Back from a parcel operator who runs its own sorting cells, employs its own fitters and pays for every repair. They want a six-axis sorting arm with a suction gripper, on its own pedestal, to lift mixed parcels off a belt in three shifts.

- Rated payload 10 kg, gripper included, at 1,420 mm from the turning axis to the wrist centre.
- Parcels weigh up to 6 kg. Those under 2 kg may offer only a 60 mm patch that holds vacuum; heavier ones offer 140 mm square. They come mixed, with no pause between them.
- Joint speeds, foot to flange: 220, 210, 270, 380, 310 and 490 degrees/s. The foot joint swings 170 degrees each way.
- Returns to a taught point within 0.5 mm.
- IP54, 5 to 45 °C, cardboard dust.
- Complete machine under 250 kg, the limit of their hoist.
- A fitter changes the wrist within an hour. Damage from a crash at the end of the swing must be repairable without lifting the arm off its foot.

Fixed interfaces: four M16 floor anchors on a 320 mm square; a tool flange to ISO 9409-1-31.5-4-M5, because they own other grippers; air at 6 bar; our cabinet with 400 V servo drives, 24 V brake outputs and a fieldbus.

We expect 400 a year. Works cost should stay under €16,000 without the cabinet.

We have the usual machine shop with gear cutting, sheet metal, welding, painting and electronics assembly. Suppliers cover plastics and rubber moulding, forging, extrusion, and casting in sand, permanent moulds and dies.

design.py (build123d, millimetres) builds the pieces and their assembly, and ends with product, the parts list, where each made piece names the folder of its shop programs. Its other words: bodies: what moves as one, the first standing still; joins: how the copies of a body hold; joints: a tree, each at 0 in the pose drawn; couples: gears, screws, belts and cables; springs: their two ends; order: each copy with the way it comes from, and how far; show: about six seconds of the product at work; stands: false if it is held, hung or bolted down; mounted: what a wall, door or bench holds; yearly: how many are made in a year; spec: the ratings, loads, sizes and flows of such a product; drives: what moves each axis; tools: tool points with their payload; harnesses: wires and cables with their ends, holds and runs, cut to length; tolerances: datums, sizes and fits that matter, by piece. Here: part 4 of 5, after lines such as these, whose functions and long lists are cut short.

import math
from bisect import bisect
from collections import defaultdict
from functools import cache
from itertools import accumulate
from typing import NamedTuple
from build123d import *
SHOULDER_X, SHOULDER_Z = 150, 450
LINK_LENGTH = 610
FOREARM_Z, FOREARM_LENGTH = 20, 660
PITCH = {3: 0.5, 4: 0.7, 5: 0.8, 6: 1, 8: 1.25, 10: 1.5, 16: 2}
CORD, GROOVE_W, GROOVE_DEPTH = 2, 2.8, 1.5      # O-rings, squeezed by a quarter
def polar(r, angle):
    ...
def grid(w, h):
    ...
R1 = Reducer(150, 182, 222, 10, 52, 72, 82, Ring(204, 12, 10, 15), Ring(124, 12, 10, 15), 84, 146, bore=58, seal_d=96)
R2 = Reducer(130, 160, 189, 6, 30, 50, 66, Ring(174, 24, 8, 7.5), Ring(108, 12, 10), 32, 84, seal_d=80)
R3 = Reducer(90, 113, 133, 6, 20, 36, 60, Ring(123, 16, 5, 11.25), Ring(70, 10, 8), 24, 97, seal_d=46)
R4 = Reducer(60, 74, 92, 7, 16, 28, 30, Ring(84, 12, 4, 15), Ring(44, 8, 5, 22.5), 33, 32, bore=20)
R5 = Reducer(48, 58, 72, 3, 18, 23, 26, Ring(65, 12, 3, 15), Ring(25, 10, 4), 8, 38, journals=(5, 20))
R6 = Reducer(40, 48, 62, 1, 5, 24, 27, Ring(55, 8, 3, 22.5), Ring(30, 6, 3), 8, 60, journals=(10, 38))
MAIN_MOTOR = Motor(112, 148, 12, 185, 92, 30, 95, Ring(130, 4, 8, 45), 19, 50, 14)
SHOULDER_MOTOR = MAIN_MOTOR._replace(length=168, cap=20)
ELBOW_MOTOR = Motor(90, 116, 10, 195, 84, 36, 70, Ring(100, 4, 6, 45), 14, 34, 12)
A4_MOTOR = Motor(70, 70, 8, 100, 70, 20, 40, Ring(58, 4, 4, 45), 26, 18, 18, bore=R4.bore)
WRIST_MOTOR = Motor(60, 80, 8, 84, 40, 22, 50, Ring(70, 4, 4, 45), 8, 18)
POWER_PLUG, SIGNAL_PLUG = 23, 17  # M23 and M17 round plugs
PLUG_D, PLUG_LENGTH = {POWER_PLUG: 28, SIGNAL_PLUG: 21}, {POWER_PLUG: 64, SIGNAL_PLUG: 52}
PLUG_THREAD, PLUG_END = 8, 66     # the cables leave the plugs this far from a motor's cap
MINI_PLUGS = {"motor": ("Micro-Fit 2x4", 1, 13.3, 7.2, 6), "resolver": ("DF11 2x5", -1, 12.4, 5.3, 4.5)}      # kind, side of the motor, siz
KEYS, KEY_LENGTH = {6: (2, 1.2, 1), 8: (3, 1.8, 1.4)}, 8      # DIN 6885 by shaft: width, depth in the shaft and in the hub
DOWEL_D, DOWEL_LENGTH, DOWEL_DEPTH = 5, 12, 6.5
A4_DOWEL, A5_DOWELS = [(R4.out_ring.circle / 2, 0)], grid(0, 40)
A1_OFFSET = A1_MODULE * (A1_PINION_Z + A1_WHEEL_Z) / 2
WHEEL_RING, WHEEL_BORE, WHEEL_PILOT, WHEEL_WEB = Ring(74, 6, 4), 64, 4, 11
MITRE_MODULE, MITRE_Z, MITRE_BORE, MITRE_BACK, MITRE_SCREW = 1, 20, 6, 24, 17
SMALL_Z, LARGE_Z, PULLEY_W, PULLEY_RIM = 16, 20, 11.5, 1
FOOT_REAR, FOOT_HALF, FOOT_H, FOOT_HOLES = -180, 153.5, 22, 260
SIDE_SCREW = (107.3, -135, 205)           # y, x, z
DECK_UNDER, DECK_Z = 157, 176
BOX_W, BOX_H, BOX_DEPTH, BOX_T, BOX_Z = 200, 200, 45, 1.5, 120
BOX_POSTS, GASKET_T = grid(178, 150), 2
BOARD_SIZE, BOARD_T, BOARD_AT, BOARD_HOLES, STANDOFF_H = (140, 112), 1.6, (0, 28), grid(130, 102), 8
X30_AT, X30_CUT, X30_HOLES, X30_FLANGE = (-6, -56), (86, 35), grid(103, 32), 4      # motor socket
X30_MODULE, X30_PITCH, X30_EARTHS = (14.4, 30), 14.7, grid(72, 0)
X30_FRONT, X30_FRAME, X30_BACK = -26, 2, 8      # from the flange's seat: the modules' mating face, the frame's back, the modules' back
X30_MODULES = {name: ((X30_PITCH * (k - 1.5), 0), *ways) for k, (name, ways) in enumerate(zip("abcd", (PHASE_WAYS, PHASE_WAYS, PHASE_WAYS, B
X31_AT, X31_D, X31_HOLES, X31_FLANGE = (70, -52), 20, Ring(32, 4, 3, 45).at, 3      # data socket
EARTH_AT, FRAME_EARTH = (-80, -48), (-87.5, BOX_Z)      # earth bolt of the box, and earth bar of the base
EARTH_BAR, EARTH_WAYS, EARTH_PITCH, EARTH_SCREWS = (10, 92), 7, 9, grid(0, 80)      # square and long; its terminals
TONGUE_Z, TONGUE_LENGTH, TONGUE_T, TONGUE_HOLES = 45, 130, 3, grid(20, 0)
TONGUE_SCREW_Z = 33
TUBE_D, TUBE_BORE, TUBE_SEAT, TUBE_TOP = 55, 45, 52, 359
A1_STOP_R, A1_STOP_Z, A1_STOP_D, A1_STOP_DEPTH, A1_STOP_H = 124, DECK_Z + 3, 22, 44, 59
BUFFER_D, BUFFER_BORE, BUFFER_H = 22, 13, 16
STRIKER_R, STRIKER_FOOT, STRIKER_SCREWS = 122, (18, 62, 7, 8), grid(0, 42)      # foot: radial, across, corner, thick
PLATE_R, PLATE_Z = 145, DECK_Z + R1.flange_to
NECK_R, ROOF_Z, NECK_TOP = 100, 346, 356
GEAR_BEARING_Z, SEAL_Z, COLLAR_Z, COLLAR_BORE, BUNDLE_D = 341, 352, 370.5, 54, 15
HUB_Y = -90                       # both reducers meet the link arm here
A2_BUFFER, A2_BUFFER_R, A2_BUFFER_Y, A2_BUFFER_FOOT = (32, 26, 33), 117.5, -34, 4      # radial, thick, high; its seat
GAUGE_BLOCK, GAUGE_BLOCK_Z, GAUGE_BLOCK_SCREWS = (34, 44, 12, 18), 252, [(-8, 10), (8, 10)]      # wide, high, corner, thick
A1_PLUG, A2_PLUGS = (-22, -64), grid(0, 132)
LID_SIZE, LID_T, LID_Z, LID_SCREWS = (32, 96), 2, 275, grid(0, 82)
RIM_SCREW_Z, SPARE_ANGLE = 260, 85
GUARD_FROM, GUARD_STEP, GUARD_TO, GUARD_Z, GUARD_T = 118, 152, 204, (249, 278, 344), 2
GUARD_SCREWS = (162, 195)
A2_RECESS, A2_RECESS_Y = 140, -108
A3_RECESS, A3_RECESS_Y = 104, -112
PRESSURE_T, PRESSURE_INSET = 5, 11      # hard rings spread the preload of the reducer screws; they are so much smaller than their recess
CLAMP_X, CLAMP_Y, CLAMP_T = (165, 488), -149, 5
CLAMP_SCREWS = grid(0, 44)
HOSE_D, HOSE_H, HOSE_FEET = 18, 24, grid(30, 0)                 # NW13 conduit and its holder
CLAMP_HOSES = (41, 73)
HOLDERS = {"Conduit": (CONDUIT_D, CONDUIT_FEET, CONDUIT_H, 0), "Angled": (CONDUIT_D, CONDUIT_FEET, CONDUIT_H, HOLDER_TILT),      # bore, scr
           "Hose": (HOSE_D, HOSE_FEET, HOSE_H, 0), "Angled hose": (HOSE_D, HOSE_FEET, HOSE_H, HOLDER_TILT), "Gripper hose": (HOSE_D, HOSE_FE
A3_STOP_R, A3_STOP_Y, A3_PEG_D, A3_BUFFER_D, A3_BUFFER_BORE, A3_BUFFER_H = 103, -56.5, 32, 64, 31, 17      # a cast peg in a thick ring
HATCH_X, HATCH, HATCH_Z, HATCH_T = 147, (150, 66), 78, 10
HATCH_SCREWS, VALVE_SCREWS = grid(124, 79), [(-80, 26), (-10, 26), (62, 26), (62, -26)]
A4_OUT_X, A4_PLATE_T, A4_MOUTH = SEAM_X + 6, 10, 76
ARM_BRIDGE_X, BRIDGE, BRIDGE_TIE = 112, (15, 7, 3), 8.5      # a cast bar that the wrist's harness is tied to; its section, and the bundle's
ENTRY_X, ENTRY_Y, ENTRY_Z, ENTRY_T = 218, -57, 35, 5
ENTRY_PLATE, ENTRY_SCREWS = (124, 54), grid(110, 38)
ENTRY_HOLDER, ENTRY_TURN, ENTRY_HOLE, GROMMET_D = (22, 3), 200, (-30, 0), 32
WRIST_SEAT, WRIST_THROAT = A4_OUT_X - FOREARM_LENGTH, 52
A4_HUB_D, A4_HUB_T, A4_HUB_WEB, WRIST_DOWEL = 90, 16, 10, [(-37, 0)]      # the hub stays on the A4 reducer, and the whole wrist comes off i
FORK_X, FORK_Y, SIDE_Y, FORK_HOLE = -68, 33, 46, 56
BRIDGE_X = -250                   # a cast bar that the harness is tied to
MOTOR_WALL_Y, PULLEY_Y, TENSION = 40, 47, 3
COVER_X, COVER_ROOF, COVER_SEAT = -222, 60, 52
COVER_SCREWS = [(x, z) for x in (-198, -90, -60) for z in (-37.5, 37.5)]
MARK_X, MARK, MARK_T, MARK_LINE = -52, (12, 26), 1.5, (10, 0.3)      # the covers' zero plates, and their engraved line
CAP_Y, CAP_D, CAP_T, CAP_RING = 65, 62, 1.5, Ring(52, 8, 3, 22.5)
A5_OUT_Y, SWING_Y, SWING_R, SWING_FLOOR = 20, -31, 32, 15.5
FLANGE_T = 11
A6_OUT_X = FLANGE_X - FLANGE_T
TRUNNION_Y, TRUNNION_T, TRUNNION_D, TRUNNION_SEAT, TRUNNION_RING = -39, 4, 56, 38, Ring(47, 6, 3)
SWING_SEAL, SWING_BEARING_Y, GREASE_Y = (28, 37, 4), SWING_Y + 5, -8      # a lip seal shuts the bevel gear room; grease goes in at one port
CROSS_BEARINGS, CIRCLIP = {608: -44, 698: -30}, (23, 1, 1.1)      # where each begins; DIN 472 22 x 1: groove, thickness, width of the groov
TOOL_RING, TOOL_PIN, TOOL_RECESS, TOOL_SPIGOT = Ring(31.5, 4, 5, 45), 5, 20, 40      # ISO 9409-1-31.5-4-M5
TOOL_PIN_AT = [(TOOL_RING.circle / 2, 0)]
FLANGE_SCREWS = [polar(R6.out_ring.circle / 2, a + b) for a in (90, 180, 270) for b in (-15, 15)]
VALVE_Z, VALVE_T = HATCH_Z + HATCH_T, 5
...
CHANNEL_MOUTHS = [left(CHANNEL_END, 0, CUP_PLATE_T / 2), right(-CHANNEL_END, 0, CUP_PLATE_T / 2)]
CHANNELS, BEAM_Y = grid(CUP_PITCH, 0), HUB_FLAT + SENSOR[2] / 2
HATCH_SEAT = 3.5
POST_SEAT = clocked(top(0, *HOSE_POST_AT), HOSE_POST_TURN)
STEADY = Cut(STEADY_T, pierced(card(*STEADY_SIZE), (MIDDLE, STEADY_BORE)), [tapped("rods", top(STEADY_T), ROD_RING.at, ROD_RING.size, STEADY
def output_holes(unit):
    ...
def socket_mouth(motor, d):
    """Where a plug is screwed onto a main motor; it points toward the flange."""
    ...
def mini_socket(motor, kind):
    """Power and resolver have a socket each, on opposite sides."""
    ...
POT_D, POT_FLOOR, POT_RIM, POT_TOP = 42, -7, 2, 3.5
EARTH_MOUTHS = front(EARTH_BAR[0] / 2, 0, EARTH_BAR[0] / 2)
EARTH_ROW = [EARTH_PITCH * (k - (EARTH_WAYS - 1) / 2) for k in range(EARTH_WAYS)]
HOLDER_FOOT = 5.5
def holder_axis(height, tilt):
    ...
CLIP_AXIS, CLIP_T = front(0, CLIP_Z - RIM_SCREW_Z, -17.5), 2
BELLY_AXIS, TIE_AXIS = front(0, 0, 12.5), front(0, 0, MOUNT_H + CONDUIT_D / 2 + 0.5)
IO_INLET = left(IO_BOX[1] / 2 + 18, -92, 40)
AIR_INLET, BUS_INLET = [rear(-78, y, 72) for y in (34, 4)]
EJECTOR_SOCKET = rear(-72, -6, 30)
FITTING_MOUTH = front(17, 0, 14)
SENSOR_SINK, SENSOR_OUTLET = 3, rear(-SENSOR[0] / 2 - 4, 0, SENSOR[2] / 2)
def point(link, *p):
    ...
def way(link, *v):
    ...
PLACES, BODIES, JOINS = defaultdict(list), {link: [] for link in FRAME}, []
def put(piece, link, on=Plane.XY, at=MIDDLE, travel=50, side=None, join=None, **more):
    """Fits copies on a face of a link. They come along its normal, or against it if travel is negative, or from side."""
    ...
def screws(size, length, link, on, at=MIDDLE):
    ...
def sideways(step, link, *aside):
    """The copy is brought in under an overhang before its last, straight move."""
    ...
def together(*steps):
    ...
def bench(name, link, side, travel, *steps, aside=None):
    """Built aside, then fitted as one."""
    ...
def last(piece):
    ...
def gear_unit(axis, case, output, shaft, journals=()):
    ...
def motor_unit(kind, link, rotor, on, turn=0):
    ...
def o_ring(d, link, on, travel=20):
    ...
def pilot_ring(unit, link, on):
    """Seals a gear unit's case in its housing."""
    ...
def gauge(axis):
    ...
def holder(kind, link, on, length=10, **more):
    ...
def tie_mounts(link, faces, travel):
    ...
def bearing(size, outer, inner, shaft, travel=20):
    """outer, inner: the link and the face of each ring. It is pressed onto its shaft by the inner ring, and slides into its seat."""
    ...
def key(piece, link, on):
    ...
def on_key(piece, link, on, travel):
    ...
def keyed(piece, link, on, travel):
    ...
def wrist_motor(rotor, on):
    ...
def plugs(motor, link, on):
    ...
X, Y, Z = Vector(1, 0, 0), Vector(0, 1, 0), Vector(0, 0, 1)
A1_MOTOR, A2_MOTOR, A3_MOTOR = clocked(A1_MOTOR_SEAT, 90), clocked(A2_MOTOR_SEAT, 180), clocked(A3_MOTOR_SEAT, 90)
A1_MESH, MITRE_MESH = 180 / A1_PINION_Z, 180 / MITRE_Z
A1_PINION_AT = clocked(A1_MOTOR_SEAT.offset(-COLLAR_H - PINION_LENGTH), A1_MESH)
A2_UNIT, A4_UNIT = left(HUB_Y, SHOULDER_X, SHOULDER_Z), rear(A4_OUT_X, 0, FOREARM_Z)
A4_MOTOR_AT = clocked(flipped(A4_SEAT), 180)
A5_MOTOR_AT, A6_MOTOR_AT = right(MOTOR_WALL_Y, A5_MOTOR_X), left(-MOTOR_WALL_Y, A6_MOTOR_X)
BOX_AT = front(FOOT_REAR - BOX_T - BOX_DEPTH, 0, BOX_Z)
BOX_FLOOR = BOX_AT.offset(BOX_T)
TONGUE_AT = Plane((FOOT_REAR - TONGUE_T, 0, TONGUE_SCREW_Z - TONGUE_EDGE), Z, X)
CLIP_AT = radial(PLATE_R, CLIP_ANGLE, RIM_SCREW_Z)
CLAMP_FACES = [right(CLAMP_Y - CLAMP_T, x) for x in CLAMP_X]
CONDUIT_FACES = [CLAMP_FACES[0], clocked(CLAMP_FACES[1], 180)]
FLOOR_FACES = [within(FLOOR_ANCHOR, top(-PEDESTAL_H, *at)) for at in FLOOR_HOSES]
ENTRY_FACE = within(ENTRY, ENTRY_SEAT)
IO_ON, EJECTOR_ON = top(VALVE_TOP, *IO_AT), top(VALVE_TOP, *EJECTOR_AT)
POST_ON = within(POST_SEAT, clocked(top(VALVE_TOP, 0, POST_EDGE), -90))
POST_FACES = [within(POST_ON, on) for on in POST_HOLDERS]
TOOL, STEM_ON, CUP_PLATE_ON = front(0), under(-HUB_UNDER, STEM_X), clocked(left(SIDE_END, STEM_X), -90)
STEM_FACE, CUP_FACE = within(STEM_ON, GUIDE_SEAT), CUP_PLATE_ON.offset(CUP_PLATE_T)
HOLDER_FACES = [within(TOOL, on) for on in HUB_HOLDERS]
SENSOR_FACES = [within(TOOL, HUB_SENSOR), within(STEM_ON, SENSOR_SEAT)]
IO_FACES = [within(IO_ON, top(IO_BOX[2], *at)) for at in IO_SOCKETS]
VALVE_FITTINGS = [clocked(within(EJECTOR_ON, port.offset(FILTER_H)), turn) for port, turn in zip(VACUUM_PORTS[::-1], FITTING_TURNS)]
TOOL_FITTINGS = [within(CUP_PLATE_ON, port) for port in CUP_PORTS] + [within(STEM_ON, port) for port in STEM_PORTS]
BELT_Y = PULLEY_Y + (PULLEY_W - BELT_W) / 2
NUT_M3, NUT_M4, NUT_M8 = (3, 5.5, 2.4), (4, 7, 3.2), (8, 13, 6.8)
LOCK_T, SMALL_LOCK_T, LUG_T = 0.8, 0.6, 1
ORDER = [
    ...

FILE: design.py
    # A1
    *bench("base", "base", Z, 40,
           put("Base frame", "base"),
           put("Cable tube", "base", travel=100, join=("Base frame-1", "press")),
           put("A1 stop pin", "base", A1_STOP_SEAT, travel=120),
           put("Set screw M8x20", "base", STOP_SCREW_AT),
           put("Stop buffer", "base", A1_STOP_SEAT.offset(A1_STOP_H - BUFFER_H), join=("A1 stop pin-1", "press")),      # stretched on and also bonded, as is A3's
           put("Blanking screw", "base", BASE_FIXTURE.on, BASE_FIXTURE.at, 80),
           put("Oil plug", "base", A1_DRAIN, travel=15),
           put("Breather drain", "base", BREATHER_AT, travel=15),
           screws(5, 12, "base", left(*SIDE_SCREW)),
           o_ring(R1.seal_d, "base", top(DECK_Z), 200),
           *bench("column", "base", Z, 200,
                  put("Rotating column", "column"),
                  put("Shaft seal", "column", top(SEAL_Z), travel=-120, join=("Rotating column-1", "press")),
                  put("A1 striker", "column", STRIKER_SEAT),
                  screws(8, 20, "column", STRIKER_SEAT.offset(STRIKER_FOOT[3]), STRIKER_SCREWS),
                  put("Blanking screw", "column", COLUMN_FIXTURE.on.offset(-20), COLUMN_FIXTURE.at),
                  *bench("A1 reducer", "base", -Z, 110,
                         gear_unit("A1", ("column", top(DECK_Z)), ("base", top(DECK_Z)), ("A1 input", top(DECK_Z))),
                         pilot_ring(R1, "column", top(DECK_Z)),
                         put("A1 gear wheel", "A1 input", top(DECK_Z + R1.input_to)),
                         screws(4, 20, "A1 input", top(DECK_Z + R1.input_to + WHEEL_WEB), WHEEL_RING.at),
                         bearing(6812, ("column", top(GEAR_BEARING_Z)), ("A1 input", top(GEAR_BEARING_Z)), "A1 gear wheel-1")),
                  screws(10, 35, "column", under(DECK_Z + R1.flange_from), R1.case_ring.at)),
           screws(10, 35, "base", under(DECK_UNDER), R1.out_ring.at)),
    *[sideways(step, "base", 0, p[1], 0) for p in grid(FOOT_HOLES, FOOT_HOLES)
      for step in (put("Washer M16", "base", top(FOOT_H), [p], 10), screws(16, 45, "base", top(FOOT_H + 3), [p]))],
    put("Oil plug", "column", top(NECK_TOP), [A1_PLUG], 15),
    put("Stop lid", "column", LID_SEAT, travel=20),
    screws(4, 10, "column", LID_SEAT.offset(LID_T), LID_SCREWS),
    *tie_mounts("column", TIE_SEATS, 300),
    put("Gauge block", "column", GAUGE_BLOCK_SEAT),
    screws(5, 20, "column", within(GAUGE_BLOCK_SEAT, GAUGE_BLOCK_FACE).offset(-GAUGE_BLOCK_SINK), GAUGE_BLOCK_SCREWS),
    *gauge("A1"),
    screws(5, 12, "column", radial(PLATE_R, SPARE_ANGLE, RIM_SCREW_Z)),
    o_ring(MAIN_MOTOR.pilot_d + 5, "column", A1_MOTOR_SEAT),
    *bench("A1 motor", "column", Z, 90,
           motor_unit("A1", "column", "A1 rotor", A1_MOTOR, A1_MESH - 90),
           put("A1 pinion", "A1 rotor", A1_PINION_AT, travel=-60),
           put("Washer M8", "A1 rotor", A1_PINION_AT.offset(-4), travel=-10),
           screws(8, 25, "A1 rotor", under(A1_PINION_AT.origin.Z - 4, -A1_OFFSET))),
    screws(8, 25, "column", A1_MOTOR.offset(MAIN_MOTOR.flange), MAIN_MOTOR.ring.at),
    # A2
    *[step for on in A2_BUFFER_SEATS for step in (put("A2 buffer", "column", on), screws(5, 12, "column", on.offset(A2_BUFFER_FOOT)) | {"travel": 50})],
    *gauge("A2"),
    put("Oil plug", "column", A2_MOTOR_SEAT, A2_PLUGS, 70),
    *bench("A2 reducer", "column", -Y, 60,
           gear_unit("A2", ("column", A2_UNIT), ("link arm", left(HUB_Y)), ("A2 rotor", A2_UNIT)),
           pilot_ring(R2, "column", A2_UNIT)),
    screws(8, 35, "column", right(HUB_Y + R2.flange_from, SHOULDER_X, SHOULDER_Z), R2.case_ring.at),
    o_ring(R2.seal_d, "link arm", left(HUB_Y), -20),
    put("Link arm", "link arm", side=-Y, travel=60),
    put("A2 pressure ring", "link arm", right(A2_RECESS_Y)),
    screws(10, 40, "link arm", right(A2_RECESS_Y - PRESSURE_T), R2.out_ring.at),
    o_ring(MAIN_MOTOR.pilot_d + 5, "column", A2_MOTOR_SEAT, 70),
    motor_unit("A2", "column", "A2 rotor", A2_MOTOR, 180) | {"travel": 120},
    screws(8, 25, "column", A2_MOTOR.offset(MAIN_MOTOR.flange), MAIN_MOTOR.ring.at),
    # A3
    o_ring(R3.seal_d, "link arm", left(HUB_Y, LINK_LENGTH)),
    *bench("arm", "arm", Y, 60,
           put("Arm housing", "arm"),
           put("A3 buffer", "arm", right(A3_STOP_Y, *A3_STOP), join=("Arm housing-1", "press")),
           *gauge("A3"),
           *[put("Oil plug", "arm", on) for on in A3_PORTS],
           *bench("A3 reducer", "arm", -Y, 80,
                  gear_unit("A3", ("arm", left(HUB_Y)), ("link arm", left(HUB_Y, LINK_LENGTH)), ("A3 rotor", left(HUB_Y))),
                  pilot_ring(R3, "arm", left(HUB_Y))),
           screws(5, 25, "arm", right(HUB_Y + R3.flange_from), R3.case_ring.at)),
    put("A3 pressure ring", "link arm", right(A3_RECESS_Y, LINK_LENGTH)),
    screws(8, 40, "link arm", right(A3_RECESS_Y - PRESSURE_T, LINK_LENGTH), R3.out_ring.at),
    o_ring(ELBOW_MOTOR.pilot_d + 5, "arm", A3_MOTOR_SEAT, 50),
    motor_unit("A3", "arm", "A3 rotor", A3_MOTOR, -90) | {"travel": 90},
    screws(6, 20, "arm", A3_MOTOR.offset(ELBOW_MOTOR.flange), ELBOW_MOTOR.ring.at),
    # A4
    *bench("A4 drive", "arm", X, 160,
           put("A4 bearing plate", "arm", A4_SEAT),
           motor_unit("A4", "arm", "A4 rotor", A4_MOTOR_AT, 180),
           screws(4, 10, "arm", A4_SEAT.offset(A4_PLATE_WEB), A4_MOTOR.ring.at),
           gear_unit("A4", ("arm", A4_UNIT), ("wrist", rear(WRIST_SEAT)), ("A4 rotor", A4_UNIT)) | {"from": way("arm", *X)},
           put("A4 guard tube", "wrist", rear(WRIST_SEAT), travel=-150, join=("A4 reducer output-1", "glue")),
           put("A4 tube bush", "arm", A4_MOTOR_AT.offset(A4_MOTOR.length), join=("A4 motor-1", "press"))),
    screws(4, 30, "arm", front(A4_OUT_X - R4.flange_from, 0, FOREARM_Z), R4.case_ring.at),
    *bench("A4 hub", "wrist", X, 30,
           put("A4 output hub", "wrist", A4_HUB_AT),
           put("Dowel 5x12", "wrist", A4_HUB_AT.offset(A4_HUB.start), A4_DOWEL, -30, join=("A4 output hub-1", "press")),      # flush with the rim
           put("Dowel 5x12", "wrist", A4_HUB_AT.offset(A4_HUB_T - DOWEL_LENGTH / 2), WRIST_DOWEL, join=("A4 output hub-1", "press"))),
    screws(5, 20, "wrist", A4_HUB_AT.offset(A4_HUB_WEB), R4.out_ring.at),
    # the wrist is built, wired and run on the bench
    *bench("wrist", "wrist", X, 60,
           put("Wrist housing", "wrist"),
           put("A5 buffer", "wrist", front(FORK_X), travel=125, join=("Wrist housing-1", "press")),
           # A5
           *bench("swing", "swing", X, 100,
                  put("Swing housing", "swing"),
                  *[put("Grease plug", "swing", on, travel=10) for on in GREASE_PORTS],
                  put("Dowel 5x12", "swing", left(A5_OUT_Y - DOWEL_LENGTH / 2), A5_DOWELS, join=("Swing housing-1", "press"))),
           gear_unit("A5", ("wrist", left(A5_OUT_Y)), ("swing", left(A5_OUT_Y)), ("A5 input", left(A5_OUT_Y)), R5.journals),
           screws(3, 10, "wrist", left(A5_OUT_Y + R5.flange_to), R5.case_ring.at),
           screws(4, 12, "swing", right(SWING_FLOOR), R5.out_ring.at) | {"travel": 80},
           together(put("Bearing 6805 outer", "swing", left(SWING_BEARING_Y), travel=-40, join=("Swing housing-1", "press")),
                    put("Bearing 6805 inner", "wrist", left(SWING_BEARING_Y))),
           put("Swing seal", "swing", right(SWING_Y + SWING_SEAL[2]), travel=30, join=("Swing housing-1", "press")),
           # A6
           *bench("cross shaft", "wrist", -Y, 50,
                  put("Trunnion", "wrist", left(TRUNNION_Y)),
                  *bench("cross shaft with bearings", "wrist", -Y, 50,
                         put("Cross shaft", "A6 cross shaft", left(0)),
                         *[bearing(size, ("wrist", left(y)), ("A6 cross shaft", left(y)), "Cross shaft-1", travel) for (size, y), travel in zip(CROSS_BEARINGS.items(), (-25, 25))],
                         key("Mitre gear", "A6 cross shaft", right(0))),
                  put("Circlip", "wrist", right(CROSS_BEARINGS[608]), travel=20, join=("Trunnion-1", "snap")),
                  *on_key("Mitre gear", "A6 cross shaft", right(0), -20)),
           screws(3, 10, "wrist", right(TRUNNION_Y - TRUNNION_T), TRUNNION_RING.at),
           *bench("A6 gearing", "swing", X, 50,
                  gear_unit("A6", ("swing", rear(A6_OUT_X)), ("tool", rear(-FLANGE_T)), ("A6 input", clocked(rear(A6_OUT_X), -MITRE_MESH)), R6.journals),
                  *keyed("Mitre gear", "A6 input", clocked(front(0), MITRE_MESH), -20)),
           screws(3, 25, "swing", front(A6_OUT_X - R6.flange_from), R6.case_ring.at),
           put("Tool flange", "tool", TOOL),
           screws(3, 12, "tool", TOOL.offset(-4), FLANGE_SCREWS),
           # motors and belts; each motor comes out again through its own window
           *wrist_motor("A5 rotor", A5_MOTOR_AT),
           *wrist_motor("A6 rotor", A6_MOTOR_AT),
           *keyed("Driven pulley", "A5 input", left(PULLEY_Y), 20),
           put("A5 belt", "wrist", left(BELT_Y), travel=20),
           *keyed("Motor pulley", "A5 rotor", right(PULLEY_Y + PULLEY_W, A5_MOTOR_X), -20),
           *keyed("Driven pulley", "A6 cross shaft", right(-PULLEY_Y), 20),
           put("A6 belt", "wrist", right(-BELT_Y), travel=20),
           *keyed("Motor pulley", "A6 rotor", left(-PULLEY_Y - PULLEY_W, A6_MOTOR_X), -20),
           *[step for on in (top(0), under(0)) for step in (
               put("Wrist cover", "wrist", on, side=on.y_dir), screws(4, 12, "wrist", within(on, left(COVER_SEAT)), COVER_SCREWS),
               put("Belt cap", "wrist", within(on, left(CAP_Y))), put("Button screw", "wrist", within(on, left(CAP_Y + CAP_T)), CAP_RING.at),
               put("Zero plate", "wrist", within(on, left(CAP_Y, MARK_X)), join=(last("Wrist cover"), "glue")))]),
    *[put("Wrist screw", "wrist", on, travel=45) for on in WRIST_SCREW_SEATS],
    # what holds the harness
    put("Harness bracket", "base", TONGUE_AT, travel=-100),
    screws(4, 10, "base", rear(FOOT_REAR - TONGUE_T, 0, TONGUE_SCREW_Z), TONGUE_HOLES),
    put("Earth bar", "base", EARTH_BAR_AT),      # on bare iron
    put("Frame lock washer", "base", EARTH_BAR_AT.offset(EARTH_BAR[0]), EARTH_SCREWS),
    put("Frame earth screw", "base", EARTH_BAR_AT.offset(EARTH_BAR[0] + SMALL_LOCK_T), EARTH_SCREWS),
    put("Box post", "base", BOX_FACE, BOX_POSTS),
    put("Box gasket", "base", BOX_FACE, travel=70, join=("Base frame-1", "glue")),
    sideways(put("Tube grommet", "column", top(COLLAR_Z), travel=10, join=("Rotating column-1", "press")), "column", 0, 110, 0),
    put("Conduit clip", "column", CLIP_AT),
    screws(5, 12, "column", CLIP_AT.offset(CLIP_T)),
    *[step for on, seat, kind, hose_kind in zip(CLAMP_FACES, CONDUIT_FACES, ("Conduit", "Angled"), ("Angled hose", "Hose")) for step in (
        put("Clamp plate", "link arm", on.offset(-CLAMP_T)), screws(5, 12, "link arm", on, CLAMP_SCREWS), *holder(kind, "link arm", seat),
        *[step for y in CLAMP_HOSES for step in holder(hose_kind, "link arm", within(on, top(0, 0, y)))])],
    *bench("cable entry", "arm", -Y, 30,
           put("Entry plate", "arm", ENTRY),
           put("Grommet", "arm", ENTRY, [ENTRY_HOLE], join=("Entry plate-1", "snap"))),
    screws(4, 12, "arm", ENTRY.offset(ENTRY_T), ENTRY_SCREWS),
    *holder("Angled", "arm", ENTRY_FACE),
    *tie_mounts("arm", BELLY, 15),
    *plugs(MAIN_MOTOR, "column", A1_MOTOR), *plugs(SHOULDER_MOTOR, "column", A2_MOTOR), *plugs(ELBOW_MOTOR, "arm", A3_MOTOR),
    put("Potting", "column", top(COLLAR_Z), join=("Tube grommet-1", "glue"), in_place="poured"),
    # covers
    put("Hatch cover", "arm", top(HATCH_Z, HATCH_X)),
    screws(5, 12, "arm", top(HATCH_Z + HATCH_SEAT, HATCH_X), HATCH_SCREWS),

    *bench("connector box", "base", -X, 70,
           put("Connector box", "base", BOX_AT),
           put("Standoff", "base", BOX_AT, shifted(BOARD_HOLES, BOARD_AT), -20, join=("Connector box-1", "press")),
           put("Motor socket", "base", BOX_AT, [X30_AT], -20),
           screws(4, 10, "base", within(BOX_AT, under(-X30_FLANGE, *X30_AT)), X30_HOLES),
           put("Nut M4", "base", BOX_FLOOR, shifted(X30_HOLES, X30_AT)),
           put("Data socket", "base", BOX_AT, [X31_AT], -20),
           screws(3, 8, "base", within(BOX_AT, under(-X31_FLANGE, *X31_AT)), X31_HOLES),
           put("Nut M3", "base", BOX_FLOOR, shifted(X31_HOLES, X31_AT)),
           put("Earth lock washer", "base", BOX_FLOOR, [EARTH_AT]),
           put("Earth bolt", "base", BOX_FLOOR.offset(LOCK_T + LUG_T), [EARTH_AT]),
           *[put("Nut M8", "base", BOX_AT.offset(-k * NUT_M8[2]), [EARTH_AT], -20) for k in (1, 2)],      # the cell's earth lead goes between the nuts
           put("Resolver board", "base", BOX_AT.offset(STANDOFF_H), [BOARD_AT], 60),
           put("Button screw", "base", BOX_AT.offset(STANDOFF_H + BOARD_T), shifted(BOARD_HOLES, BOARD_AT))),
    screws(5, 12, "base", BOX_FACE.offset(BOX_DEPTH + BOX_T), BOX_POSTS),
    put("Cable guard", "column", side=(*polar(1, (GUARD_FROM + GUARD_TO) / 2), 0)),
    *[screws(5, 12, "column", radial(PLATE_R + GUARD_T, a, RIM_SCREW_Z)) for a in GUARD_SCREWS],
    # valve group
    put("Valve plate", "arm", top(VALVE_Z)),
    screws(6, 12, "arm", top(VALVE_TOP, HATCH_X), VALVE_SCREWS),
    put("Junction box", "arm", IO_ON),
    screws(4, 10, "arm", IO_ON.offset(HOLDER_FOOT), IO_SCREWS),
    put("Socket cap", "arm", IO_FACES[2]),
    put("Ejector terminal", "arm", EJECTOR_ON),
    *[sideways(screws(4, 10, "arm", EJECTOR_ON.offset(HOLDER_FOOT), [p]), "arm", 3 * p[0], 0, 0) for p in EJECTOR_SCREWS],
    *[step for on in VALVE_FITTINGS for step in (put("Vacuum filter", "arm", on.offset(-FILTER_H)), put("Elbow fitting", "arm", on))],
    put("Hose post", "arm", POST_ON),
    screws(4, 10, "arm", POST_SEAT.offset(VALVE_TOP + HOSE_POST_T), HOSE_POST_SCREWS),
    *[step for on in POST_FACES for step in holder("Hose", "arm", on)],
    # gripper
    *bench("adapter", "tool", X, 50,
           put("Gripper adapter", "tool", TOOL),
           put("Dowel 5x12", "tool", TOOL.offset(-4.5), TOOL_PIN_AT, -20, join=("Gripper adapter-1", "press")),
           put("Dowel 5x12", "tool", TOOL.offset(ADAPTER_T - DOWEL_LENGTH / 2), HUB_DOWEL, join=("Gripper adapter-1", "press"))),
    screws(5, 16, "tool", TOOL.offset(ADAPTER_T - ADAPTER_SINK), TOOL_RING.at),
    put("Gripper hub", "tool", TOOL),
    screws(5, 16, "tool", TOOL.offset(HUB_SHOULDER), HUB_SCREWS) | {"travel": 110},
    put("Cup stem", "tool", STEM_ON),
    put("Side stem", "tool", left(HUB_FLAT, STEM_X)),
    *[screws(5, 50, "tool", flipped(within(TOOL, on).offset(-HUB_GRIP)), at) | {"travel": 100} for on, at in zip(HUB_FACES[2:], (STEM_SCREWS, SIDE_SCREWS))],
    put("Cup plate", "tool", CUP_PLATE_ON),
    screws(4, 25, "tool", CUP_FACE, STEM_RING.at),
    *[put("Channel plug", "tool", within(CUP_PLATE_ON, on), CHANNELS, 16) for on in CHANNEL_MOUTHS],
    *[put("Elbow fitting", "tool", on, travel=12) for on in TOOL_FITTINGS],
    *[step for on in SENSOR_FACES for step in (put("Parcel sensor", "tool", on, travel=20), screws(4, 25, "tool", on.offset(SENSOR[2] - SENSOR_SINK), SENSOR_SCREWS))],
    *[step for on in HOLDER_FACES for step in holder("Gripper hose", "tool", on, 12)],
    put("Guide plate", "tool", STEM_FACE),
    screws(4, 10, "tool", STEM_FACE.offset(GUIDE_T), STEM_RING.at),
    *[together(put("Cup nipple", "tool", on, [p]), put("Suction cup", "tool", on, [p]), put("Cup lip", "tool", on.offset(CUP_H - LIP_H), [p]))
      for on, at in ((STEM_FACE, MIDDLE), (CUP_FACE, CUPS)) for p in at],
    *bench("steady", "tool", -Z, 80,
           put("Steady ring", "tool", STEM_FACE.offset(CUP_H - STEADY_T)),
           put("Guide rod", "tool", STEM_FACE.offset(CUP_H), GUIDE_RODS, -20),
           put("Nut M4", "tool", STEM_FACE.offset(GUIDE_T), GUIDE_RODS, -60)),
    put("Nut M4", "tool", STEM_FACE.offset(-NUT_M4[2]), GUIDE_RODS, -52),
    # anchors of the supply hoses, and the work
    *[step for on in FLOOR_FACES for step in holder("Angled hose", "base", on, 12)],
    put("Carton", "tool", STEM_ON.offset(STEM_LENGTH + CUP_H)),
]


# ================================================================ wiring
# The drivers, the brake outputs and the stop circuit that cuts them stand in the controller's cabinet, which is left out.
# Rails:   400 V three-phase from one driver for each motor, and 24 V for each brake, come in at the motor socket. The cabinet fuses them.
#          Its modules a, b and c (16 A, 830 V) carry the phases of two motors each, on 1 to 3 and 4 to 6; module d (10 A, 250 V) carries the six brakes alone.
#          24 V, 0.25 A for the resolver board comes in at the data socket, with its RS-485 pair.
#          24 V, 1.5 A and the fieldbus for the valve group come in the control hose; 6 bar air comes in the air hose.
# Earth:   it comes in on the motor socket's leading PE contacts. One of their terminals feeds the box's earth bolt, the other the earth bar on the base frame,
#          where each motor's earth wire has a terminal of its own.
# Motors:  A1, A2 4.5 A (13 A peak) on AWG18; A3 2.4 A (7 A) on AWG20; A4 1.4 A (4 A), A5, A6 0.8 A (2.4 A) on AWG22; brakes on AWG24.
# Sensors: the resolver of axis k reaches socket Jk of the board by three twisted pairs. Each has a screen, whose drain wire has a pin at both ends and
#          is earthed by the board's screws. Valves and vacuum switches hang on the fieldbus, and so do the gripper's two parcel sensors, through the input box.
# Joints:  the wires cross A1 and A4 loose and along the axis, so that each twists by itself. Outside the castings they lie in conduit or closed sleeve.
MOTOR_WIRES = {1: (18, 4.5, 0.7), 2: (18, 4.5, 0.7), 3: (20, 2.4, 0.5), 4: (22, 1.4, 0.3), 5: (22, 0.8, 0.3), 6: (22, 0.8, 0.3)}      # AWG, amps, brake amps
KEYING = "numbered sleeves"
PHASE_CONTACTS = [f"{module}{n}" for module in "abc" for n in range(1, 7)]
# Contacts of U, V, W, earth, brake + and brake -
SOCKET_WAYS = {axis: (*PHASE_CONTACTS[3 * axis - 3:3 * axis], None, f"d{2 * axis - 1}", f"d{2 * axis}") for axis in MOTOR_WIRES}
POWER_PINS = (1, 2, 6, 3, 4, 5)      # M23, 5 + PE: the third place is the leading earth contact, which is bonded to the shell
SMALL_PINS = (1, 5, 2, 3, 4, 8)      # the earth pin and two empty cavities part the phases from the brake
CORES = ("white", "brown", "green", "yellow", "grey", "pink")
BUS_NETS = ("+24V", "GND", "RS485_A", "RS485_B")
M12_CORES = (("1", "brown"), ("3", "blue"), ("2", "white"), ("4", "black"))      # M12, A-coded, IEC 61076-2-101


def resolver_nets(axis):
    return [net for pair in ("EXC", f"SIN{axis}", f"COS{axis}") for net in (f"{pair}_P", f"{pair}_N", "SHIELD")]


def end(copy, by, link, on, **more):
    return {"on": copy, "by": by, "at": point(link, *on.origin), "out": way(link, *on.z_dir), "row": way(link, *on.x_dir), **more}


def spot(link, at, along, **more):
    return {"at": point(link, *at), "along": way(link, *Vector(along).normalized()), **more}


def held(copy, link, on):
    axis = within(on, holder_axis(*HOLDERS[copy.split(" holder")[0]][2:]))
    return spot(link, axis.origin, axis.z_dir, by=copy)


def led(link, *points):
    return [point(link, *p) for p in points]


def covered(cover, *via):
    return {"via": list(via), "cover": cover}


def contact(plug, axis, k):
    if plug == "socket":
        return f"socket.{SOCKET_WAYS[axis][k]}" if SOCKET_WAYS[axis][k] else f"bar.{axis}"
    return f"{plug}.{(SMALL_PINS if axis in SMALL_MOTORS else POWER_PINS)[k]}"


def motor_wires(axis, start, to):
    awg, amps, brake = MOTOR_WIRES[axis]
    wires = [(f"U{axis}", awg, "black", amps), (f"V{axis}", awg, "brown", amps), (f"W{axis}", awg, "grey", amps), ("PE", awg, "green-yellow", 0),
             (f"BRAKE{axis}+", 24, "red", brake), (f"BRAKE{axis}-", 24, "blue", brake)]
    return [[net, contact(start, axis, k), contact(to, axis, k), f"AWG{size} PTFE flex 600 V {colour}", load] for k, (net, size, colour, load) in enumerate(wires)]


def resolver_cables(axis, start, to):
    colours = [colour for k in (0, 2, 4) for colour in (*CORES[k:k + 2], "drain")]
    cores = [[net, str(pin), str(pin), colour, 0.02] for pin, (net, colour) in enumerate(zip(resolver_nets(axis), colours), 1)]
    return [{"kind": "2x0.08 screened robot cable", "d": 2.3, "from": start, "to": to, "cores": cores[k:k + 3]} for k in (0, 3, 6)]


def small_motor_ends(axis, **more):
    copy, motor, link, on = SMALL_MOTORS[axis]
    return {f"{kind}{axis}": end(copy, plug, link, within(on, mini_socket(motor, kind)), fitted_in_place=True, keyed=KEYING, **more) for kind, (plug, *_) in MINI_PLUGS.items()}


def wrist_plugs(out, other, **more):
    """The wrist's harness parts from the arm's under the hatch; its plugs pass the guard tube one by one."""
    return {name: {"by": MINI_PLUGS[kind][0], "body": "arm", "at": point("arm", *at), "out": way("arm", *out), "row": way("arm", *Y), "mates": f"{other}.{name}",
                   "keyed": KEYING, **more} for name, (kind, at) in WRIST_PLUG_AT.items()}


def bus_cable(start, to, mm2, d, amps):
    return {"kind": f"4x{mm2} screened robot cable", "d": d, "from": start, "to": to,
            "cores": [[net, pin, pin, colour, load] for net, (pin, colour), load in zip(BUS_NETS, M12_CORES, (amps, amps, 0.05, 0.05))]}


MAIN_MOTORS = {1: (MAIN_MOTOR, "column", A1_MOTOR), 2: (SHOULDER_MOTOR, "column", A2_MOTOR), 3: (ELBOW_MOTOR, "arm", A3_MOTOR)}
SMALL_MOTORS = {4: ("A4 motor-1", A4_MOTOR, "arm", A4_MOTOR_AT), 5: ("Wrist motor-1", WRIST_MOTOR, "wrist", A5_MOTOR_AT), 6: ("Wrist motor-2", WRIST_MOTOR, "wrist", A6_MOTOR_AT)}
LINK_RUN = CLAMP_X[1] - CLAMP_X[0] + 4
ELBOW_LOOP = [(575, -270, -40), (560, -355, -130), (470, -370, -220), (380, -295, -260), (355, -175, -225)]
GROMMET_X = ENTRY_X + ENTRY_HOLE[0]
WRIST_PLUG_AT = {f"{name}{axis}": (kind, (132, y, z)) for name, kind, y in (("power", "motor", -22), ("signal", "resolver", -4)) for axis, z in ((5, 56), (6, 43))}
SOCKET_BACK_FACE = within(BOX_AT, top(X30_BACK, *X30_AT))
SOCKET_CONTACTS = {**{f"{module}{n}": at for module, (seat, ways, _) in X30_MODULES.items() for n, at in enumerate(shifted(ways, seat), 1)},
                   **{f"PE{n}": at for n, at in enumerate(X30_EARTHS, 1)}}
SOCKET_PINS = {name: point("base", *SOCKET_BACK_FACE.from_local_coords((*at, 0))) for name, at in SOCKET_CONTACTS.items()}
BAR_FACE = within(EARTH_BAR_AT, EARTH_MOUTHS)
BAR_PINS = {str(k): point("base", *BAR_FACE.from_local_coords((x, 0, 0))) for k, x in enumerate(EARTH_ROW, 1)}

ARM_HARNESS = {
    "name": "Arm", "after": "Signal plug-3",
    "ends": {
        "socket": end("Motor socket-1", "ferrule", "base", SOCKET_BACK_FACE, pins=SOCKET_PINS),      # crimp contacts that latch in the modules
        "earth": end("Earth bolt-1", "ring M8", "base", Plane(within(BOX_FLOOR, top(LOCK_T, *EARTH_AT)).origin, X, Z)),
        "bar": end("Earth bar-1", "ferrule", "base", BAR_FACE, pins=BAR_PINS),
        **{f"board{axis}": {"board": "Resolver board-1", "ref": f"J{axis}", "keyed": KEYING} for axis in MOTOR_WIRES},
        **{f"{name}{axis}": end(f"A{axis} motor-1", f"M{size} {pins}", link, within(on, socket_mouth(motor, size)).offset(PLUG_LENGTH[size]), drawn=f"{plug} plug-{axis}",
                                 fitted_in_place=True, keyed=KEYING)
           for axis, (motor, link, on) in MAIN_MOTORS.items() for name, plug, size, pins in (("motor", "Power", POWER_PLUG, 6), ("resolver", "Signal", SIGNAL_PLUG, 9))},
        **small_motor_ends(4), **wrist_plugs(X, "Wrist", fitted_in_place=True)},
    "holds": {
        "foot": spot("base", (FOOT_REAR + TONGUE_LENGTH - 14, 0, TONGUE_Z + 11), X, tie="Harness bracket-1"),
        "earths": spot("base", (-104, -2, TONGUE_Z + 14), X),
        "top": spot("column", (0, 0, COLLAR_Z + (POT_FLOOR + POT_TOP) / 2), Z, by="Potting-1", after="Potting-1"),
        **{name: spot("column", within(on, TIE_AXIS).origin, on.x_dir, tie=f"Tie mount-{k}") for k, (name, on) in enumerate(zip(("mouth", "side"), TIE_SEATS), 1)},
        "rim": spot("column", within(CLIP_AT, CLIP_AXIS).origin, CLIP_AT.x_dir, by="Conduit clip-1"),
        "low": held("Conduit holder-1", "link arm", CONDUIT_FACES[0]),
        "high": held("Angled holder-1", "link arm", CONDUIT_FACES[1]),
        "entry": held("Angled holder-2", "arm", ENTRY_FACE),
        **{name: spot("arm", within(on, BELLY_AXIS).origin, X, tie=f"Tie mount-{k}") for k, (name, on) in enumerate(zip(("belly", "elbow"), BELLY), 3)},
        "wall": spot("arm", (GROMMET_X, ENTRY_Y - ENTRY_T, ENTRY_Z), Y, by="Grommet-1"),
        "fork": spot("arm", (GROMMET_X - 2, -44, ENTRY_Z), (-1, 3, 0))},
    "runs": [
        ["socket", 160, "earths", 41, "foot"], *[[f"board{axis}", 210, "foot"] for axis in MOTOR_WIRES],
        ["socket", 130, *led("base", (-190, -30, 100), (-212, -72, 108)), "earth"], ["bar", 140, *led("base", (-176, -42, 108), (-148, -20, 78)), "earths"],
        ["foot", 365, *led("base", (-14, 0, 78), (0, 0, 140), (0, 0, TUBE_TOP - 30)), "top"],
        covered("sleeve", "top", 240, *led("column", (-14, 26, 418), (-50, 78, 424), (-110, 80, 432)), "resolver1"),
        covered("sleeve", "top", 205, *led("column", (-12, 24, 424), (-44, 72, 426), (-76, 78, 436)), "motor1"),
        covered("sleeve", "top", 190, *led("column", (8, 18, 440), (52, 60, 466)), "resolver2"),
        covered("sleeve", "top", 165, *led("column", (12, 24, 424), (54, 60, 434)), "motor2"),
        covered("sleeve", "top", 275, *led("column", (-4, 10, 392), (-20, 46, 392), (-46, 84, 368), (-78, 84, 346), (-108, 62, 328), (-108, 64, 306)), "mouth"),
        covered("conduit 23", "mouth", 142, "side"),
        covered("conduit 23", "side", 96, "rim"),
        covered("conduit 23", "rim", 545, *led("column", (128, -10, 297), (124, -95, 300), (118, -165, 350), (128, -188, 460)), "low"),
        covered("conduit 23", "low", LINK_RUN, "high"),
        # One turn of a helix stands out from the elbow, and unwinds as the arm opens.
        covered("conduit 23", "high", 780, *led("link arm", *ELBOW_LOOP), "entry"),
        covered("sleeve", "entry", 195, *led("arm", (208, -80, 20), (194, -62, -22), (182, -26, -62)), "belly"),
        covered("sleeve", "belly", 56, "elbow"),
        covered("sleeve", "elbow", 152, *led("arm", (52, 18, -80), (22, 66, -72)), "motor3"),
        covered("sleeve", "elbow", 185, *led("arm", (36, 16, -84), (-10, 62, -80)), "resolver3"),
        covered("sleeve", "entry", 72, *led("arm", (206, -86, 33)), "wall"),
        ["wall", 18.5, "fork"],
        ["fork", 75, *led("arm", (166, -18, 42)), "motor4"],
        ["fork", 85, *led("arm", (170, -18, 14)), "resolver4"],
        *[["fork", 60 if name.startswith("power") else 75, name] for name in WRIST_PLUG_AT]],
    "wires": [*[wire for axis in MOTOR_WIRES for wire in motor_wires(axis, "socket", f"{'motor' if axis <= 4 else 'power'}{axis}")],
              *[["PE", *ends, "2.5 mm2 green-yellow"] for ends in (("socket.PE1", "earth.1"), ("socket.PE2", f"bar.{EARTH_WAYS}"))]],
    "cables": [cable for axis in MOTOR_WIRES for cable in resolver_cables(axis, f"board{axis}", f"{'resolver' if axis <= 4 else 'signal'}{axis}")]}

WRIST_HARNESS = {
    "name": "Wrist", "after": "A5 buffer-1",
    "ends": {**wrist_plugs(-X, "Arm", after="@wrist"), **small_motor_ends(5, after="Wrist motor-1"), **small_motor_ends(6, after="Wrist motor-2")},
    "holds": {"rear": spot("arm", (ARM_BRIDGE_X, 0, FOREARM_Z), X, tie="Arm housing-1", after="@wrist"),
              "bridge": spot("wrist", (BRIDGE_X, 0, BRIDGE_TIE), (3, 2, 0), tie="Wrist housing-1")},
    "runs": [
        *[[name, 110, *led("arm", (92, y, z - 2), (78, y / 2, 32)), "rear"] for name, (_, (_, y, z)) in WRIST_PLUG_AT.items()],
        ["rear", 308, *led("arm", (190, 0, FOREARM_Z), (A4_OUT_X + 6, 0, FOREARM_Z)), "bridge"],
        ["bridge", 170, *led("wrist", (-212, -6, 36), (-165, -10, 36), (-135, -26, 28)), "motor5"],
        ["bridge", 180, *led("wrist", (-222, -6, -20), (-205, -8, -36), (-165, -10, -36), (-135, -26, -28)), "resolver5"],
        ["bridge", 95, *led("wrist", (-222, 18, -8), (-204, 30, -22)), "motor6"],
        ["bridge", 90, *led("wrist", (-218, 20, 18), (-200, 30, 23)), "resolver6"]],
    "wires": [wire for axis in (5, 6) for wire in motor_wires(axis, f"power{axis}", f"motor{axis}")],
    "cables": [cable for axis in (5, 6) for cable in resolver_cables(axis, f"signal{axis}", f"resolver{axis}")]}

DATA_LEAD = {
    "name": "Data lead", "after": "Resolver board-1",
    "ends": {"board": {"board": "Resolver board-1", "ref": "J7"}, "socket": end("Data socket-1", "solder", "base", within(BOX_AT, top(8, *X31_AT)), pitch=3)},
    "runs": [["board", 95, "socket"]],
    "wires": [[net, f"board.{k + 1}", f"socket.{k + 1}", f"AWG26 {CORES[k]}", 0.25] for k, net in enumerate(BUS_NETS)]}


def supply_hose(name, k, inlet, cable, arch, length):
    """From the cell to the floor plate, in a bow that stands clear of floor and pedestal and takes up A1 and A2, then up the link arm and over the elbow."""
    low, high = [within(on, top(0, 0, CLAMP_HOSES[k])) for on in CLAMP_FACES]
    bend = 55 + 30 * k
    cell = within(FLOOR_FACES[k], left(-bend, bend, HOSE_D / 2 + 1))
    bow = led("base", *[(x - 24 * k, y, z) for x, y, z in SUPPLY_BOW])
    return {"name": name,
            "ends": {"cell": {"by": "open", "at": point("base", *cell.origin), "out": way("base", *cell.z_dir)}, "inlet": inlet},
            "holds": {"floor": held(f"Angled hose holder-{k + 3}", "base", FLOOR_FACES[k]),
                      "low": held(f"Angled hose holder-{k + 1}", "link arm", low), "high": held(f"Hose holder-{k + 1}", "link arm", high)},
            "runs": [covered("conduit 13", *run) for run in (("cell", 92 + 47 * k, "floor"), ("floor", 1240 + 10 * k, *bow, "low"), ("low", LINK_RUN, "high"), ("high", length, *arch, "inlet"))],
            "cables": [cable]}


def hose(start, to, d, bore_d):
    return {"kind": f"blue PU hose {d}x{bore_d}", "d": d, "from": start, "to": to}


def vacuum_hoses(name, k, loop, lead, heads, tails):
    """Two ejectors and a sensor's cable reach one face of the gripper through a sleeve that hangs slack round the wrist. Each run is its length and its points."""
    pair = (2 * k, 2 * k + 1)
    cores = [[net, pin, pin, colour, 0.05] for net, (pin, colour) in zip(("+24V", "GND", f"NEAR{k + 1}", f"RANGE{k + 1}"), M12_CORES)]
    return {"name": name,
            "ends": {**{f"{side}{j}": end(f"Elbow fitting-{first + j}", "fitting", link, within(fittings[j], FITTING_MOUTH))
                        for side, first, link, fittings in (("ejector", 1, "arm", VALVE_FITTINGS), ("cup", 5, "tool", TOOL_FITTINGS)) for j in pair},
                     "box": end("Junction box-1", "M12 4", "arm", IO_FACES[1 - k].offset(IO_SOCKET_H), exit=way("arm", *Y), keyed=KEYING, fitted_in_place=True),
                     "sensor": end(f"Parcel sensor-{k + 1}", "mould", "tool", within(SENSOR_FACES[k], SENSOR_OUTLET))},
            "holds": {"post": held(f"Hose holder-{k + 3}", "arm", POST_FACES[k]), "hub": held(f"Gripper hose holder-{k + 1}", "tool", HOLDER_FACES[k])},
            "runs": [*[[f"ejector{j}", length, *led("arm", *points), "post"] for j, (length, *points) in zip(pair, heads)],
                     ["box", lead[0], *led("arm", *lead[1:]), "post"],
                     covered("sleeve", "post", loop[0], *led("arm", *loop[1:]), "hub"),
                     *[["hub", length, *led("tool", *points), to] for to, (length, *points) in zip([*(f"cup{j}" for j in pair), "sensor"], tails)]],
            "cables": [*[hose(f"ejector{j}", f"cup{j}", 8, 6) for j in pair], {"kind": "black 4x0.14 robot cable", "d": 3.9, "from": "box", "to": "sensor", "cores": cores}]}


VALVE_CABLE = {
    "name": "Valve cable",
    "ends": {"box": end("Junction box-1", "mould", "arm", within(IO_ON, IO_INLET)),
             "valves": end("Ejector terminal-1", "M12 4", "arm", within(EJECTOR_ON, EJECTOR_SOCKET))},
    "runs": [["box", 72, "valves"]],
    "cables": [bus_cable("box", "valves", 0.25, 4.8, 1)]}

SUPPLY_BOW = [(-185, -420, -80), (-165, -605, -15), (-85, -610, 165), (-45, -470, 305), (-40, -310, 435)]
# The loops are cut for the whole ranges of A4 and A6, not for one cell's moves
WRIST_LOOPS = [[(175, 255, 130), (290, 305, 45), (410, 225, 25), (450, 85, 60), (470, -65, 85), (585, -160, 95), (710, -90, 135)],
               [(175, 260, 160), (285, 310, 70), (410, 230, 30), (450, 85, 60), (480, -70, 85), (600, -160, 100), (735, -95, 120)]]
HARNESSES = [
    ARM_HARNESS, WRIST_HARNESS, DATA_LEAD, VALVE_CABLE,
    supply_hose("Control hose", 0, end("Ejector terminal-1", "mould", "arm", within(EJECTOR_ON, BUS_INLET)), bus_cable("cell", "inlet", 0.5, 6.4, 1.5),
                led("link arm", (620, -176, 36), (722, -116, -14), (738, 4, -94), (700, 72, -164)), 750),
    supply_hose("Air hose", 1, end("Ejector terminal-1", "fitting", "arm", within(EJECTOR_ON, AIR_INLET)), hose("cell", "inlet", 10, 6.5),
                led("link arm", (620, -172, 66), (728, -96, 8), (740, 30, -84), (700, 102, -162)), 780),
    vacuum_hoses("Four-cup hoses", 0, (1105, *WRIST_LOOPS[0]), (242, (36, 70, 208), (84, 150, 224)),
                 [(64,), (89,)], [(170, (100, -24, 40), (98, 30, 56)), (175, (112, -22, 28), (128, 35, 26)), (64,)]),
    vacuum_hoses("Single-cup hoses", 1, (1135, *WRIST_LOOPS[1]), (270, (0, 60, 220), (84, 142, 260)),
                 [(120,), (145,)], [(122, (104, -30, -60)), (124, (96, -36, -62)), (130, (110, -12, -36), (98, 22, -46))])]


# ================================================================ list of pieces
ORANGE, BLACK, AMBER, ZINC, STEEL, BRIGHT = "#e8961e paint", "#17151a paint", "#a85a1c rubber", "zinc steel", "steel", "aluminium"
S235, S355, DC01, ALLOY, AL, A356 = "mild steel S235", "structural steel S355", "steel DC01", "alloy steel 42CrMo4", "aluminium 6061-T6", "aluminium A356"      # A356 is ordered in temper T6
MADE = {
    "Floor plate": (S235, BLACK),
    "Pedestal tube": (S235, BLACK),
    "Pedestal plate": (S235, BLACK),
    "Base frame": ("cast iron", BLACK),
    "Cable tube": (S355, "blackened steel"),
    "Connector box": (DC01, BLACK),
    "Box gasket": ("rubber EPDM", "black rubber"),
    "Harness bracket": (DC01, ZINC),
    "Resolver board": ("FR4", "green plastic"),
    "Rotating column": ("cast iron", ORANGE),
    "A1 gear wheel": (ALLOY, STEEL),
    "A1 pinion": (ALLOY, STEEL),
    "Cable guard": (DC01, BLACK),
    "Gauge cartridge": ("stainless steel 303", "stainless steel"),
    "Gauge feeler": ("stainless steel 303", "stainless steel"),
    "Gauge spring": ("stainless steel 304", "stainless steel"),
    "Gauge block": (AL, ORANGE),
    "A1 stop pin": (ALLOY, "blackened steel"),
    "A1 striker": (ALLOY, "blackened steel"),
    "Stop lid": (DC01, ORANGE),
    "Stop buffer": ("TPU", AMBER),
    "A2 buffer": ("TPU", AMBER),
    "A3 buffer": ("TPU", AMBER),
    "A5 buffer": ("rubber NBR", "black rubber"),
    "Link arm": (A356, ORANGE),
    "A2 pressure ring": ("wear steel 450 HB", ORANGE),
    "A3 pressure ring": ("wear steel 450 HB", ORANGE),
    "Clamp plate": (S235, ZINC),
    "Arm housing": (A356, ORANGE),
    "Hatch cover": (AL, ORANGE),
    "Entry plate": (S235, ZINC),
    "A4 bearing plate": (AL, BRIGHT),
    "A4 guard tube": ("stainless steel 304", "stainless steel"),
    "A4 tube bush": ("acetal (POM)", "white plastic"),
    "A4 output hub": ("aluminium 7075-T6", BRIGHT),
    "Wrist housing": (A356, ORANGE),
    "Clamp strip": (S355, ZINC),
    "Wrist cover": (A356, ORANGE),
    "Belt cap": (DC01, ORANGE),
    "Zero plate": (DC01, "blackened steel"),
    "Swing housing": (A356, ORANGE),
    "Trunnion": (ALLOY, STEEL),
    "Cross shaft": (ALLOY, STEEL),
    "Motor pulley": (AL, BRIGHT),
    "Driven pulley": (AL, BRIGHT),
    "Tool flange": (ALLOY, STEEL),
    "Valve plate": (AL, BLACK),
    "Hose post": (S355, ZINC),
    "Gripper adapter": (AL, BRIGHT),
    "Gripper hub": (AL, BRIGHT),
    "Side stem": (AL, BRIGHT),
    "Cup stem": (AL, BRIGHT),
    "Cup plate": (AL, BRIGHT),
    "Guide plate": (AL, BRIGHT),
    "Steady ring": (AL, BRIGHT),
}


def thread(on, d, depth, at=MIDDLE, pitch=None, male=False):
    """Threads of a bought unit, from a face along its normal."""
    return [{"male": male, "d": d, "pitch": pitch or PITCH[d], "from": on.from_local_coords((*p, 0)), "to": on.from_local_coords((*p, depth))} for p in at]


def unit(name, material, finish, grams, threads=None, **more):
    return {"bought": name, "material": material, "finish": finish, "grams": grams, **({"threads": threads} if threads else {}), **more}


def reducer_pieces(axis, size, name, grams, finish=STEEL):
    at, depth = output_holes(size)
    wheel = thread(top(size.input_to), WHEEL_RING.size, -12, WHEEL_RING.at) if size is R1 else None
    return {f"{axis} reducer case": unit(name, "steel", finish, grams[0]),
            f"{axis} reducer output": unit(name, "steel", STEEL, grams[1], thread(Plane.XY, size.out_ring.size, depth, at)),
            f"{axis} reducer input": unit(name, "steel", STEEL, grams[2], wheel),
            **{f"{axis} reducer {side} bearing": unit(name, "steel", STEEL, 4) for side, _ in zip(("front", "rear"), size.journals)}}


def motor_pieces(kind, size, name, grams):
    if size.ring.size > 4:
        threads = [t for d in PLUG_D for t in thread(socket_mouth(size, d), d, PLUG_THREAD, pitch=1, male=True)]
    else:
        threads = thread(Plane.XY, size.ring.size, size.flange, size.ring.at)
    return {f"{kind} motor": unit(name, "aluminium", "#202026 paint", grams[0], threads),
            f"{kind} motor rotor": unit(name, "steel", STEEL, grams[1], thread(top(-size.shaft), 8, 19) if size is MAIN_MOTOR else None)}


def planned(features, name):
    return {"threads": [t for f in features if f.name == name for t in thread(f.on, f.d, -f.depth, f.at, f.pitch)]}


# Bores that are held to H7 (JS7, if drawn at the middle of their band), with the diameter of the zone that their axis lies in.
# The gear bearing's seat and the A1 motor's pilot keep the A1 spur gears 105 +- 0.04 apart.
SEAT_ZONES = {"A1 reducer seat": 0.05, "A2 reducer seat": 0.1, "A3 reducer seat": 0.1, "reducer seat": 0.1, "cable tube seat": 0.05, "stop pin seat": 0.2,
              "gear bearing seat": 0.03, "seal seat": 0.05, "grommet seat": 0.03, "A1 motor pilot": 0.05, "A2 motor pilot": 0.1, "A3 motor pilot": 0.05,
              "A4 unit seat": 0.1, "hub seat": 0.05, "A5 unit seat": 0.05, "trunnion seat": 0.05, "A5 output seat": 0.05, "A5 bearing seat": 0.05, "A6 unit seat": 0.05}


def seats(features, datum, floor=False):
    """The fits of a casting. Its datums are the bore of that name, and the face at its mouth or its floor."""
    bores = [f for f in features if f.name in SEAT_ZONES and getattr(f, "only", "") != "rough"]
    first = next(f for f in bores if f.name == datum)
    datums = [(first.r - 2, 0, -first.depth) if floor else (first.r + 2, 0, 0), (first.r, 0, -first.depth / 2)]
    return {"general": "ISO 2768-mK", "datums": [tuple(first.on.from_local_coords(p)) for p in datums],
            "features": [{"at": tuple(f.on.offset(-f.depth / 2).origin), "d": (d := f.w if isinstance(f, Pocket) else f.d), "size": "JS7" if d % 1 else "H7",
                          **({} if f is first else {"position": SEAT_ZONES[f.name]})} for f in bores]}


def journals(*fits):
    """The fits of a turned piece, each a step of its shape with the band on the size as drawn, and its Ra."""
    return {"general": "ISO 2768-mK", "features": [{"at": (0, 0, to - 2), "d": d, "size": band, "ra": ra} for (d, to), band, ra in fits]}

TOLERANCES = {
    "Base frame": seats(BASE_CUTS, "A1 reducer seat", floor=True),
    "Rotating column": seats(COLUMN_CUTS, "A1 reducer seat"),
    "Link arm": seats(LINK_CUTS, "reducer seat", floor=True),
    "Arm housing": seats(ARM_CUTS, "A3 reducer seat"),
    "Wrist housing": seats(WRIST_CUTS, "hub seat", floor=True),
    "Swing housing": seats(SWING_CUTS, "A5 output seat", floor=True),
    "Cable tube": journals((CABLE_TUBE.outside[0], "js7", 1.6), (CABLE_TUBE.outside[-1], "h8", 0.8)),
    "A1 gear wheel": journals((A1_WHEEL.outside[-1], "js5", 0.8), (A1_WHEEL.inside[0], "H7", 1.6)),
    "A4 output hub": journals((A4_HUB.outside[0], "js7", 1.6), (A4_HUB.inside[0], "H7", 1.6)),
    "Trunnion": journals(*[(step, "js7", 0.8) for step in TRUNNION.outside[2:]], *[(step, "H7", 1.6) for step in TRUNNION.inside])}
THREADS = {"Gauge cartridge": {"threads": thread(top(GAUGE.start), 8, GAUGE_THREAD, pitch=1, male=True) + thread(top(GAUGE_HEAD), GAUGE_NOSE, GAUGE_END - GAUGE_HEAD, pitch=1, male=True)},
           "Steady ring": planned(STEADY.drilled, "rods"),
           **{piece: planned(cuts, "gauge thread") for piece, cuts in (("Gauge block", GAUGE_BLOCK_CUTS), ("Rotating column", COLUMN_CUTS), ("Arm housing", ARM_CUTS))}}
RATIO = {"A1": 32.54, "A2": 129, "A3": 107.67, "A4": 80, "A5": 80, "A6": 50}      # of the bought units
PAINTED_OVER = ("Screw M10x40", "Screw M8x40", "Screw M8x35", "Screw M5x25")
SUCTION_CUP = "bellows suction cup 54 mm with soft lip, G1/8"
BOUGHT = {
    **reducer_pieces("A1", R1, "hollow cycloidal reducer RV-50C, 32.54:1, 490 N m, with angular-contact main bearings and lip seal", (6400, 6600, 1900)),
    **reducer_pieces("A2", R2, "cycloidal reducer RV-80N, 129:1, 784 N m, with angular-contact main bearings and lip seal", (3900, 4900, 700), ORANGE),
    **reducer_pieces("A3", R3, "cycloidal reducer RV-25N, 107.67:1, 245 N m, with angular-contact main bearings and lip seal", (1650, 1950, 350), ORANGE),
    **reducer_pieces("A4", R4, "hollow strain wave reducer size 20, 80:1, with splined input, crossed-roller bearing and lip seals", (700, 430, 130)),
    **reducer_pieces("A5", R5, "flat strain wave reducer size 20, 80:1, with keyed input shaft on two ball bearings, crossed-roller bearing and lip seals", (300, 220, 80)),
    **reducer_pieces("A6", R6, "flat strain wave reducer size 17, 50:1, with keyed input shaft on two ball bearings, crossed-roller bearing and lip seals", (305, 160, 60), ORANGE),
    **motor_pieces("A1", MAIN_MOTOR, "AC servo motor 2 kW, 6.4 N m, 400 V, 5000 rpm at most, with resolver and 24 V holding brake 10 N m", (5900, 2100)),
    **motor_pieces("A2", SHOULDER_MOTOR, "AC servo motor 2 kW, 6.4 N m, 400 V, short, 5000 rpm at most, with resolver and 24 V holding brake 10 N m", (5700, 2100)),
    **motor_pieces("A3", ELBOW_MOTOR, "AC servo motor 1 kW, 3.2 N m, 400 V, 5000 rpm at most, with resolver and 24 V holding brake 4.5 N m", (3400, 1200)),
    **motor_pieces("A4", A4_MOTOR, "hollow-shaft AC servo motor 400 W, 1.27 N m, 400 V, 6000 rpm at most, with resolver and 24 V holding brake 1.3 N m", (1150, 400)),
    **motor_pieces("Wrist", WRIST_MOTOR, "AC servo motor 200 W, 0.64 N m, 400 V, 6000 rpm at most, with resolver and 24 V holding brake 0.7 N m", (780, 270)),
    "Power plug": unit("M23 power plug, 5 + PE", "zinc", "nickel", 90, thread(Plane.XY, POWER_PLUG, PLUG_THREAD + 1, pitch=1)),
    "Signal plug": unit("M17 signal plug, 9 pins", "zinc", "nickel", 50, thread(Plane.XY, SIGNAL_PLUG, PLUG_THREAD + 1, pitch=1)),
    "Mitre gear": unit("hardened mitre bevel gear, module 1, 20 teeth, with keyway", "steel", STEEL, 22, thread(front(8, 0, MITRE_SCREW), 3, -5.4)),
    "A5 belt": unit("toothed belt HTD 305-5M-9", "rubber", "black rubber", 11),
    "A6 belt": unit("toothed belt HTD 450-5M-9", "rubber", "black rubber", 16),
    **{f"Bearing {size} {ring}": {"bought": f"BEARING {size}"} for size in (698, 6805) for ring in ("outer", "inner")},
    **{f"Bearing 608 {ring}": unit("sealed deep groove ball bearing 608-2RS, 8 x 22 x 7", "bearing steel 100Cr6", STEEL, grams) for ring, grams in (("outer", 8), ("inner", 4))},
    **{f"Bearing 6812 {ring}": unit("deep groove ball bearing 6812, 60 x 78 x 10", "bearing steel 100Cr6", STEEL, grams) for ring, grams in (("outer", 65), ("inner", 40))},
    **{f"Key {w}x{w}": unit(f"parallel key DIN 6885 A {w} x {w} x {KEY_LENGTH}", "steel C45", STEEL, round(0.06 * w * w, 1)) for w, _, _ in KEYS.values()},
    "Circlip": unit("circlip DIN 472 22 x 1", "spring steel", STEEL, 1, flexible=True),
    "E-clip": {"bought": f"DIN6799 {E_CLIP[0]}", "flexible": True},
    "Shaft seal": unit("radial shaft seal 50x65x8", "rubber FKM", "brown rubber", 14),
    "Swing seal": unit("radial shaft seal 28x37x4", "rubber NBR", "black rubber", 3),
    **{piece: {"bought": f"ORING {piece.split()[1]}x{CORD}"} for piece in PLACES if piece.startswith("O-ring")},
    "Oil plug": unit("magnetic oil plug DIN 908 M10x1 with captive seal", "steel", ZINC, 8, thread(Plane.XY, 10, -8, pitch=1, male=True)),
